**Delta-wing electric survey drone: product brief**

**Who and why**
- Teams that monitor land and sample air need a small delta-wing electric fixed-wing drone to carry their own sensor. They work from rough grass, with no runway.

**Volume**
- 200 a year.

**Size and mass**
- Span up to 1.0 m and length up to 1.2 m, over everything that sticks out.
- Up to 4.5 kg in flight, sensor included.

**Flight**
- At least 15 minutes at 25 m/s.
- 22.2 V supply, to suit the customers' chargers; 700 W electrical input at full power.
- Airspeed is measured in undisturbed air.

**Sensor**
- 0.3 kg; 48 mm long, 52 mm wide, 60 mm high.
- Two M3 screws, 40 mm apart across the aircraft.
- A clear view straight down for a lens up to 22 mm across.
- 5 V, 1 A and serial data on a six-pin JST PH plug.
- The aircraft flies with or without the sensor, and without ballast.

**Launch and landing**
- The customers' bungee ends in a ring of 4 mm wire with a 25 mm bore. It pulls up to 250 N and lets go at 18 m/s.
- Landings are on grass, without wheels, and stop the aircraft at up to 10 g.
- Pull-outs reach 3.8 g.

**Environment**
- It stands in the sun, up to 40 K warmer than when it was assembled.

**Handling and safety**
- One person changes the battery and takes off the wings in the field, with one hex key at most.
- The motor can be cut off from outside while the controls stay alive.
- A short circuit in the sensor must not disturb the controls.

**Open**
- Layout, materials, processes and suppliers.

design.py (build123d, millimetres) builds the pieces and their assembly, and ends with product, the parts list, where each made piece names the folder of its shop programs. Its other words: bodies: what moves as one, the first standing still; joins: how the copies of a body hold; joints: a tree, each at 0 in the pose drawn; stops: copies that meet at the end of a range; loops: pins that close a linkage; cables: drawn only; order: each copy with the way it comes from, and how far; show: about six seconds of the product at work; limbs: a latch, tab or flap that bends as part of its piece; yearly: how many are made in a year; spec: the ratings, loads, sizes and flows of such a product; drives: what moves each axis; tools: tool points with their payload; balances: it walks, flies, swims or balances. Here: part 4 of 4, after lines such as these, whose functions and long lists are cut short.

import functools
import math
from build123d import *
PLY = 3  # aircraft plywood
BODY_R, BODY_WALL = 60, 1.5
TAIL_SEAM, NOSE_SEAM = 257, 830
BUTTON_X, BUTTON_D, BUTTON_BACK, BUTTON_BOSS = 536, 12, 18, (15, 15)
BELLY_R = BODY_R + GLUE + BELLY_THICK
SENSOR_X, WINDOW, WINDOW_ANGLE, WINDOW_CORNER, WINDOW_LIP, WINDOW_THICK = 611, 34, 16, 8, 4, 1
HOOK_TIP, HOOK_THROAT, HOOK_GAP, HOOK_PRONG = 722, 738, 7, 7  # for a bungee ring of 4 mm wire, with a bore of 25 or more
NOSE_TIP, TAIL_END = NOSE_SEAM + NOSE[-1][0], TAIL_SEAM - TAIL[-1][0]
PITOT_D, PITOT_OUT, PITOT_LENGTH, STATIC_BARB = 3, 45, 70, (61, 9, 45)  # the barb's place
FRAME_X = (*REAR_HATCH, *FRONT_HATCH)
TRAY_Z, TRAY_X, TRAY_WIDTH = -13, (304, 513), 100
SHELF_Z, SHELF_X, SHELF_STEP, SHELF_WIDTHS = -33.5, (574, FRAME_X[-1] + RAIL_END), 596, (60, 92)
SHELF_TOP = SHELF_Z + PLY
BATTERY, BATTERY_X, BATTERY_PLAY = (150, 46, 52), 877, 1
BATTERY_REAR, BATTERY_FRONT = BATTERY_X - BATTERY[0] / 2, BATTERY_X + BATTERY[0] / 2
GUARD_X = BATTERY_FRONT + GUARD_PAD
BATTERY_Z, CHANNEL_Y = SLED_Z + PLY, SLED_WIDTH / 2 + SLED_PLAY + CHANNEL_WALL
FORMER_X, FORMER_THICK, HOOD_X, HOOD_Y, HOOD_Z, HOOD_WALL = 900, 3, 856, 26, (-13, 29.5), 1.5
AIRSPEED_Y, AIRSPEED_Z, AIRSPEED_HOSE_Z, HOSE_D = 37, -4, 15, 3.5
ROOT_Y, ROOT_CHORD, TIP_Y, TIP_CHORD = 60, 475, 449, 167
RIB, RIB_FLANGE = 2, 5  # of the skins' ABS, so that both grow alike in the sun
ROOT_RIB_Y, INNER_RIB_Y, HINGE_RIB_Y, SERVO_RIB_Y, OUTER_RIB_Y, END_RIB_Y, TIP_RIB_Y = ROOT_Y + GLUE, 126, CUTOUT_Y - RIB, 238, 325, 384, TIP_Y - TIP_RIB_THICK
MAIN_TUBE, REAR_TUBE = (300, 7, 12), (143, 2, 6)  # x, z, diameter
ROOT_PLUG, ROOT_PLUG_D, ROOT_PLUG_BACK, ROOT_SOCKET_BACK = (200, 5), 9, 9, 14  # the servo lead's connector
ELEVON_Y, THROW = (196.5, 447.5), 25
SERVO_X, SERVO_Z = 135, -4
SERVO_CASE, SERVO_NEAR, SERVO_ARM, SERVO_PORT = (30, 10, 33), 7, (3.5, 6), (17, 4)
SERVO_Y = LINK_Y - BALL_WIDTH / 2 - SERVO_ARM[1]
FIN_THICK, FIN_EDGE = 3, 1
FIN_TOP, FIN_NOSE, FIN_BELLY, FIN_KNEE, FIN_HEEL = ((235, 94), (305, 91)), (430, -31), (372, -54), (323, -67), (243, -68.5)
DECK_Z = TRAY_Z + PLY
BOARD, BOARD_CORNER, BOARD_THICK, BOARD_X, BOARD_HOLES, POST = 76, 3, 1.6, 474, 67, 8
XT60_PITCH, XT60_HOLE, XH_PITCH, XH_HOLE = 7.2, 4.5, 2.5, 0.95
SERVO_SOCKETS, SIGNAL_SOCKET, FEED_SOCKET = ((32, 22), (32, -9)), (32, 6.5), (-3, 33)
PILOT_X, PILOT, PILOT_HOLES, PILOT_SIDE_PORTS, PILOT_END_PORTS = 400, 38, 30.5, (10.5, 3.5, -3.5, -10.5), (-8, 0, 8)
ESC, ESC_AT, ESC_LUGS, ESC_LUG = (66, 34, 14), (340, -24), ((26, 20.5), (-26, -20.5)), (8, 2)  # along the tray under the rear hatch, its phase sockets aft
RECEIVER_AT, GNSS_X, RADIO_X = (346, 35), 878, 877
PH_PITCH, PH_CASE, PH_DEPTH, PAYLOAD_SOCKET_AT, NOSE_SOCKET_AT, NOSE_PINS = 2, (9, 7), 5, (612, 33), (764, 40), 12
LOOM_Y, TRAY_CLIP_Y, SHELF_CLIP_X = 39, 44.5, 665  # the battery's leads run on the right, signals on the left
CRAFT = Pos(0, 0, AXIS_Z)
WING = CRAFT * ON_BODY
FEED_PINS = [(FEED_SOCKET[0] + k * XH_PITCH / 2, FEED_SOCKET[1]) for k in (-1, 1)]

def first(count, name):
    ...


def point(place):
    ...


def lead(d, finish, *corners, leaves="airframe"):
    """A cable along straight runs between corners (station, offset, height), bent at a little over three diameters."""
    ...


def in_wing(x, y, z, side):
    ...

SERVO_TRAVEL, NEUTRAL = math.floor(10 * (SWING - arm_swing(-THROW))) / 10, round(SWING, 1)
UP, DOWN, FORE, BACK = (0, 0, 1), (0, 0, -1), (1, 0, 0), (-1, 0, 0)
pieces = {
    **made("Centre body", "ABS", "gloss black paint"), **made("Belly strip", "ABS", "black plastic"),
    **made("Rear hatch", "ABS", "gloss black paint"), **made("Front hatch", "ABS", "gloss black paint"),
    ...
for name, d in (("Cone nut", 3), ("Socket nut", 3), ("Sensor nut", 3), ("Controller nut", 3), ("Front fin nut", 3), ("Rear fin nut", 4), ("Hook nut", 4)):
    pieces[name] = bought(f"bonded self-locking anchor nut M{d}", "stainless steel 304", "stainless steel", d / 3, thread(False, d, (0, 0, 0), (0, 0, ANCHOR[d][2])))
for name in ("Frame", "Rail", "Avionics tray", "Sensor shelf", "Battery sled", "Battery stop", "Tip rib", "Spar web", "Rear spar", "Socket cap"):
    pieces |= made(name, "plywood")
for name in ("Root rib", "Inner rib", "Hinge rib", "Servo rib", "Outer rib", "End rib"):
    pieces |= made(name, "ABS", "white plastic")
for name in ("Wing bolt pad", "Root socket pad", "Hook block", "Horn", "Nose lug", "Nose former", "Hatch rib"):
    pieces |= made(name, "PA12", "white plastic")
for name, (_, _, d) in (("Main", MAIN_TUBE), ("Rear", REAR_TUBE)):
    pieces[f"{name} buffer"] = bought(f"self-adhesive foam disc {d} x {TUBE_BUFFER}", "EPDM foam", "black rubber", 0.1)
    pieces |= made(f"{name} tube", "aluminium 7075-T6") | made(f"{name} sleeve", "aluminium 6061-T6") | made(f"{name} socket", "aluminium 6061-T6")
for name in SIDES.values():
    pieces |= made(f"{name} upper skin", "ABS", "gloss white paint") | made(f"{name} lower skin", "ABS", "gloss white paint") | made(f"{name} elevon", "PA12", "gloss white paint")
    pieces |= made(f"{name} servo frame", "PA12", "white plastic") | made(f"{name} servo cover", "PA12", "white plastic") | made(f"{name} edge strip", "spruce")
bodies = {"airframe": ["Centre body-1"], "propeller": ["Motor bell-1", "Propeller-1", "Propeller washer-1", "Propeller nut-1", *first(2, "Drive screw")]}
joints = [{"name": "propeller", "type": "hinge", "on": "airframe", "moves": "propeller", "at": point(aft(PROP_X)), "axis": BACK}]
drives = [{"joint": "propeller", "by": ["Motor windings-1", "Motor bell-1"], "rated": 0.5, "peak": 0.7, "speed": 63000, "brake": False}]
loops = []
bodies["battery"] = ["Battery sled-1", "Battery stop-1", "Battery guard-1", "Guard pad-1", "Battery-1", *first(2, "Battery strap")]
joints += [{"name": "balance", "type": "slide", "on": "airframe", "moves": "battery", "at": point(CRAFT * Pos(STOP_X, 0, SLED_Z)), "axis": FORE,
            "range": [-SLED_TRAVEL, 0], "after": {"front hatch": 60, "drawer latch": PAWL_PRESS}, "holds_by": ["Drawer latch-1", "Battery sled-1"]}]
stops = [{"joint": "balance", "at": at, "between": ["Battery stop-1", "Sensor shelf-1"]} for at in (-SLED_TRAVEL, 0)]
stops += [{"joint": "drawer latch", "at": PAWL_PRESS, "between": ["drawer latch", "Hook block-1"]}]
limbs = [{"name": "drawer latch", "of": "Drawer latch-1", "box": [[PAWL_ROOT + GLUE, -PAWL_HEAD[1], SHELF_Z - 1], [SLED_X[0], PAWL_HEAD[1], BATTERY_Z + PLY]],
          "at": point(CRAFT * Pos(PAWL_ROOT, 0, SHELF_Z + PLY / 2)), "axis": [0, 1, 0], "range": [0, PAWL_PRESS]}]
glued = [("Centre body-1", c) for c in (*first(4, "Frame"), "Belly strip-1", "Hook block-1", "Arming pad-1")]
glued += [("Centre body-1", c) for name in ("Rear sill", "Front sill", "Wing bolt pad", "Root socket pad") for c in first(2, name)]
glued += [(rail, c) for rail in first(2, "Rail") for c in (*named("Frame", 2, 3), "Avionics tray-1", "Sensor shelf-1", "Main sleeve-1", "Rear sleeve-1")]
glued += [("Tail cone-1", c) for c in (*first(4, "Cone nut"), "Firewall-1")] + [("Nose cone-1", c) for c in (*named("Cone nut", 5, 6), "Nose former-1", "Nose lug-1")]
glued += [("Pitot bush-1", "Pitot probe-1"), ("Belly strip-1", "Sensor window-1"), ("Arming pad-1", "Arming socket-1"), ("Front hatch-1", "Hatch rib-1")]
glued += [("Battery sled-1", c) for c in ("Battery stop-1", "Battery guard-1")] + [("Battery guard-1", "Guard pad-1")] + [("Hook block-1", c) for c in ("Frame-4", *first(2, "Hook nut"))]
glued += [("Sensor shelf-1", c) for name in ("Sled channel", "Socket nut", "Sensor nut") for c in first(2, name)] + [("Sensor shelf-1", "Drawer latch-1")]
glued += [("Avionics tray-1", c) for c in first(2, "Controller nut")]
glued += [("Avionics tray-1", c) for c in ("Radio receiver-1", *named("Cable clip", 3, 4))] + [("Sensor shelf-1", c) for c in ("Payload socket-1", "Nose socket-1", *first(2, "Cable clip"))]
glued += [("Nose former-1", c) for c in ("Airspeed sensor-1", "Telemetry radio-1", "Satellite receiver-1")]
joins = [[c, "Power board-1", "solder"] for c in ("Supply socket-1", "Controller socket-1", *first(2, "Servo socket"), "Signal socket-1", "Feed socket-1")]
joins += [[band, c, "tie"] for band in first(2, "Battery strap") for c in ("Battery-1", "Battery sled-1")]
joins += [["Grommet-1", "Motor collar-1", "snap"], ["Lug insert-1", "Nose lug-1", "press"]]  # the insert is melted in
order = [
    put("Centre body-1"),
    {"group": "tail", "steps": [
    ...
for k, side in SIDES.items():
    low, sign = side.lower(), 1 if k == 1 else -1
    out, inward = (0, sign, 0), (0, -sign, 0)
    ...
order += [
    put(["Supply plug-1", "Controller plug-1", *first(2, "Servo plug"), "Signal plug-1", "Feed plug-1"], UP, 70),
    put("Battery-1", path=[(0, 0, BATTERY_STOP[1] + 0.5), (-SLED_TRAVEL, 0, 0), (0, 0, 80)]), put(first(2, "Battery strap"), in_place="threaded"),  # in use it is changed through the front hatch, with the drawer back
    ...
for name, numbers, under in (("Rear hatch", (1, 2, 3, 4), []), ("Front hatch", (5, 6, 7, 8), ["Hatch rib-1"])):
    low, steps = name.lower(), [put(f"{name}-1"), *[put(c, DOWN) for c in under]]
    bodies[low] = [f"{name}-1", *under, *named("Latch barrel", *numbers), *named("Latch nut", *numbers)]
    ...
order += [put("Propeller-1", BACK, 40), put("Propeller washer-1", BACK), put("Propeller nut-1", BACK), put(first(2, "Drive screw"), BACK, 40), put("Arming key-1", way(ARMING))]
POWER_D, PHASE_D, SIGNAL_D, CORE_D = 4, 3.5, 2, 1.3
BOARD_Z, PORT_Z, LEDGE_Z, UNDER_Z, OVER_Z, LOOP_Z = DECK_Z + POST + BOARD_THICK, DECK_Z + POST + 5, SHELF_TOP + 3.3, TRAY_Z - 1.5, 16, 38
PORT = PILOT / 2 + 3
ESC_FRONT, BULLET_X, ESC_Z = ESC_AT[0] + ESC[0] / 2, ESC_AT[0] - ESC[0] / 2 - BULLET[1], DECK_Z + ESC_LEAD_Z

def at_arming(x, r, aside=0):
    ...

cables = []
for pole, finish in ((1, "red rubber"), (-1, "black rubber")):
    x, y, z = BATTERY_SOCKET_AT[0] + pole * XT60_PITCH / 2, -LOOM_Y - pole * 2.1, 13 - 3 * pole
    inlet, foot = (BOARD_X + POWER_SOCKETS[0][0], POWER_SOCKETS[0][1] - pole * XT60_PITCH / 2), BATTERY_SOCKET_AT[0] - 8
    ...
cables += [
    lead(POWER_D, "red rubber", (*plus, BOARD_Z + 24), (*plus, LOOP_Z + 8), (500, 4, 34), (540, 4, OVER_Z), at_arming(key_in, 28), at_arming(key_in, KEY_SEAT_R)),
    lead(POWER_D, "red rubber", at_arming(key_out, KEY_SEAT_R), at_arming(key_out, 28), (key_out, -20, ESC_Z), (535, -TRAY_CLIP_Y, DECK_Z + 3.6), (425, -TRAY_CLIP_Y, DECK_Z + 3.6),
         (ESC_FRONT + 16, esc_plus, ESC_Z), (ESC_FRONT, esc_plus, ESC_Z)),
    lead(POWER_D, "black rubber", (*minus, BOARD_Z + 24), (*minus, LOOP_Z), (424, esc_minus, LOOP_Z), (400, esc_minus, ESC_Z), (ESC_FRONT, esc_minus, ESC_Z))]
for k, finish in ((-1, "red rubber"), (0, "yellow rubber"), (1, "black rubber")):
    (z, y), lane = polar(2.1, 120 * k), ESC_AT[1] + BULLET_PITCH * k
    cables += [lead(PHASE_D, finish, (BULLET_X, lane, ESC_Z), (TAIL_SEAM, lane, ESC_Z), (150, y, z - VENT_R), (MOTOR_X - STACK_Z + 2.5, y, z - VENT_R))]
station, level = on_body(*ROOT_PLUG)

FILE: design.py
for side, (u, v) in zip((1, -1), SERVO_SOCKETS):
    bay, back, riser = SERVO_X + SERVO_PORT[0], ROOT_RIB_Y - ROOT_SOCKET_BACK, TRAY_WIDTH / 2 + 1.8
    plan = [(bay, SERVO_Y - SERVO_CASE[2] - SERVO_PORT[1], SERVO_Z), (bay, 248, SERVO_Z), (bay, 228, 2), (105, 228, 2), (105, 214, 2), (ROOT_PLUG[0], 214, ROOT_PLUG[1]), (ROOT_PLUG[0], ROOT_RIB_Y + ROOT_PLUG_BACK, ROOT_PLUG[1])]
    for k, finish in ((-1, "orange rubber"), (0, "red rubber"), (1, "brown rubber")):
        x, pin, top = station + side * 2.4 * k, (BOARD_X + u, v + k * XH_PITCH), OVER_Z + 4
        cables += [
            lead(CORE_D, finish, *[in_wing(a, b, c + 1.5 * k, side) for a, b, c in plan]),
            lead(CORE_D, finish, *[(x, side * y, z) for y, z in ((back, level), (back - 4.5, level), (back - 4.5, level + 9), (riser, level + 9), (riser, top))],
                 (x + 17, pin[1], top), (*pin, top), (*pin, BOARD_Z + 9.7))]
(throttle, signal, button), drop = PILOT_END_PORTS, PILOT_X + PORT + 6.5
x, y = BOARD_X + SIGNAL_SOCKET[0], SIGNAL_SOCKET[1]
cables += [
    lead(SIGNAL_D, "grey rubber", (x, y, BOARD_Z + 9.7), (x, y, OVER_Z), (drop, signal, OVER_Z), (drop, signal, PORT_Z), (PILOT_X + PORT, signal, PORT_Z)),
    lead(SIGNAL_D, "orange rubber", (ESC_FRONT, ESC_AT[1], ESC_Z), (drop, ESC_AT[1], ESC_Z), (drop, throttle, PORT_Z), (PILOT_X + PORT, throttle, PORT_Z)),
    lead(SIGNAL_D, "grey rubber", (RECEIVER_AT[0] + 18, RECEIVER_AT[1], DECK_Z + 4), (PILOT_X - PORT - 7, RECEIVER_AT[1], DECK_Z + 4), (PILOT_X - PORT - 7, button, PORT_Z), (PILOT_X - PORT, button, PORT_Z))]
for k, finish in ((-1, "red rubber"), (0, "white rubber"), (1, "black rubber")):
    pin, y = 1.5 * k, button + 1.5 * k
    cables += [lead(CORE_D, finish, at_arming(BUTTON_X, BODY_R - BUTTON_BACK, pin), at_arming(BUTTON_X, 32, pin), (BOARD_X - 20, 30 + 1.5 * pin, OVER_Z - pin),
                    (drop, y, OVER_Z - pin), (drop, y, PORT_Z), (PILOT_X + PORT, y, PORT_Z))]
GNSS_Z, RADIO_Y, NOSE_LOOM_X = HOOD_Z[1] + HOOD_WALL + 7, -HOOD_Y - HOOD_WALL - 5, HOOD_X - 7
PAYLOAD_END, NOSE_END = (at[0] - (count + 3) * PH_PITCH / 2 for at, count in ((PAYLOAD_SOCKET_AT, 6), (NOSE_SOCKET_AT, NOSE_PINS)))
nose_ends = [  # satellite receiver, telemetry radio, airspeed sensor
    [(GNSS_X - 21, 0, GNSS_Z), (NOSE_LOOM_X, 0, GNSS_Z), (NOSE_LOOM_X, 32, GNSS_Z - 4)],
    [(RADIO_X - 25, RADIO_Y, 0), (NOSE_LOOM_X - 4, RADIO_Y, 0), (NOSE_LOOM_X - 4, RADIO_Y, 32), (NOSE_LOOM_X - 8, 38, 32)],
    [(FORMER_X - 8, AIRSPEED_Y, -8)]]
for k, start in enumerate(nose_ends):
    x, y, z = NOSE_SOCKET_AT[0] + 4 * PH_PITCH * (k - 1), NOSE_SOCKET_AT[1], 8 - 6 * k
    cables += [lead(SIGNAL_D, "grey rubber", *start, (NOSE_SEAM - 15, y, z), (x, y, z), (x, y, SHELF_TOP + 2 * PH_CASE[1] - PH_DEPTH + 1))]
for k, port in enumerate(PILOT_SIDE_PORTS):  # the payload's data, then the nose's three leads
    ledge, lane, x = (NOSE_SOCKET_AT[1] + 2.2 * (k - 2) if k else PAYLOAD_SOCKET_AT[1] - 2), 31 + 2.1 * k, PILOT_X + port
    cables += [lead(SIGNAL_D, "grey rubber", (NOSE_END if k else PAYLOAD_END, ledge, LEDGE_Z), (SHELF_STEP + 2, ledge + (1 if k else 0), LEDGE_Z), (SHELF_X[0] + 2, lane, UNDER_Z), (FRAME_X[1] + 25, lane, UNDER_Z),
                    (FRAME_X[1], lane, UNDER_Z - 1.5), (x, lane, UNDER_Z - 1.5), (x, lane, PORT_Z), (x, PORT, PORT_Z))]
for k, (pin, finish) in enumerate(zip(FEED_PINS, ("red rubber", "black rubber"))):
    x, lane, y = BOARD_X + pin[0], TRAY_CLIP_Y + 1.5 * (1 - k), PAYLOAD_SOCKET_AT[1] + 2.5 - 1.5 * k
    cables += [lead(CORE_D, finish, (x, pin[1], BOARD_Z + 9.7), (x, pin[1], OVER_Z - 2), (x, lane, OVER_Z - 2), (x, lane, DECK_Z + 3.6), (SHELF_X[0], lane, DECK_Z + 3.6),
                    (SHELF_STEP + 1, y, LEDGE_Z + 2), (PAYLOAD_END, y, LEDGE_Z + 2))]
FLANK_Y, PROBE_REAR, BARB_X = BATTERY[1] / 2 + 3.5, NOSE_TIP + PITOT_OUT - PITOT_LENGTH, NOSE_TIP + PITOT_OUT - STATIC_BARB[0]
for y, z, end in ((AIRSPEED_Y + 2.2, 5, [(PROBE_REAR - 11.5, FLANK_Y, 5), (PROBE_REAR - 11.5, 0, 0), (PROBE_REAR + 3, 0, 0)]),
                  (AIRSPEED_Y - 2.2, -3, [(BARB_X - FLANK_Y, FLANK_Y, -3), (BARB_X - 9, 9, 0), (BARB_X - 4, 4, 0)])):
    cables += [lead(HOSE_D, "clear", (FORMER_X - 5, y, AIRSPEED_Z + 9), (FORMER_X - 5, y, AIRSPEED_HOSE_Z + 1), (FORMER_X + 11, y, AIRSPEED_HOSE_Z + 1), (BATTERY_FRONT - 12, FLANK_Y, z), *end)]

product = {
    "name": "Delta-wing electric fixed-wing drone",
    "yearly": 200,
    "pieces": pieces,
    "bodies": bodies,
    "joins": joins + [[a, b, "glue"] for a, b in glued],
    "joints": joints,
    "stops": stops,
    "limbs": limbs,
    "loops": loops,
    "drives": drives,
    "tools": [{"on": "Sensor shelf-1", "at": point(CRAFT * Pos(SENSOR_X, 0, SHELF_TOP)), "payload_kg": 0.3}],  # the user's sensor, on the two sensor screws
    "balances": True,
    "cables": cables,
    "order": order,
    "show": [
        {"move": {"left servo": NEUTRAL, "right servo": NEUTRAL}, "seconds": 0.7},
        {"move": {"propeller": 720, "left servo": SERVO_TRAVEL, "right servo": SERVO_TRAVEL}, "seconds": 1.2},
        {"move": {"propeller": 1800, "left servo": 0, "right servo": SERVO_TRAVEL}, "seconds": 1.2, "steady": True},
        {"move": {"propeller": 2880, "left servo": SERVO_TRAVEL, "right servo": 0}, "seconds": 1.2, "steady": True},
        {"move": {"propeller": 3960, "left servo": NEUTRAL, "right servo": NEUTRAL}, "seconds": 1.2, "steady": True},
        {"move": {"propeller": 4320, "left servo": 0, "right servo": 0}, "seconds": 0.8}],
    "spec": {
        "size": [NOSE_TIP + PITOT_OUT, 2 * (TIP_Y + FIN_THICK), None], "volts": 22.2, "watts": 700,
        "grams": 3000,
        "work": [{"drive": f"{side} servo", "by": "motor", "out": f"{side} elevon", "travel": 2 * THROW, "newtons": 200, "rated": 250} for side in ("left", "right")],
        "loads": [  # a pull-out at 3.8 g, full thrust, a bungee launch, a belly landing that stops it at 10 g, and the air on the elevons
            *[{"on": rib_, "newtons": 60, "way": UP, "at": point(WING * Pos(MAIN_TUBE[0] - 40, sign * (HINGE_RIB_Y + RIB / 2), 5))} for rib_, sign in zip(first(2, "Hinge rib"), (1, -1))],
            {"on": "Battery sled-1", "newtons": 30, "way": DOWN}, {"on": "Sensor shelf-1", "newtons": 12, "way": DOWN}, {"on": "Propeller-1", "newtons": 25, "way": FORE},
            *[{"on": rib_, "newtons": 27, "way": UP} for rib_ in first(2, "Outer rib")],
            {"on": "Launch hook-1", "newtons": 250, "way": FORE, "at": point(CRAFT * Pos(HOOK_THROAT, 0, -BELLY_R - HOOK_GAP / 2))},
            {"on": "Battery stop-1", "newtons": 60, "way": BACK}, {"on": "Battery guard-1", "newtons": 80, "way": FORE, "at": point(CRAFT * Pos(GUARD_X, 0, BATTERY_Z + PLY))},
            *[{"on": fin, "newtons": 68, "way": UP, "at": point(CRAFT * Pos(FIN_HEEL[0] + 5, sign * (TIP_Y + FIN_THICK / 2), FIN_HEEL[1] + 2))} for fin, sign in zip(first(2, "Fin"), (1, -1))],
            *[{"joint": f"{side} elevon", "newton_metres": 0.2} for side in ("left", "right")]]},
}
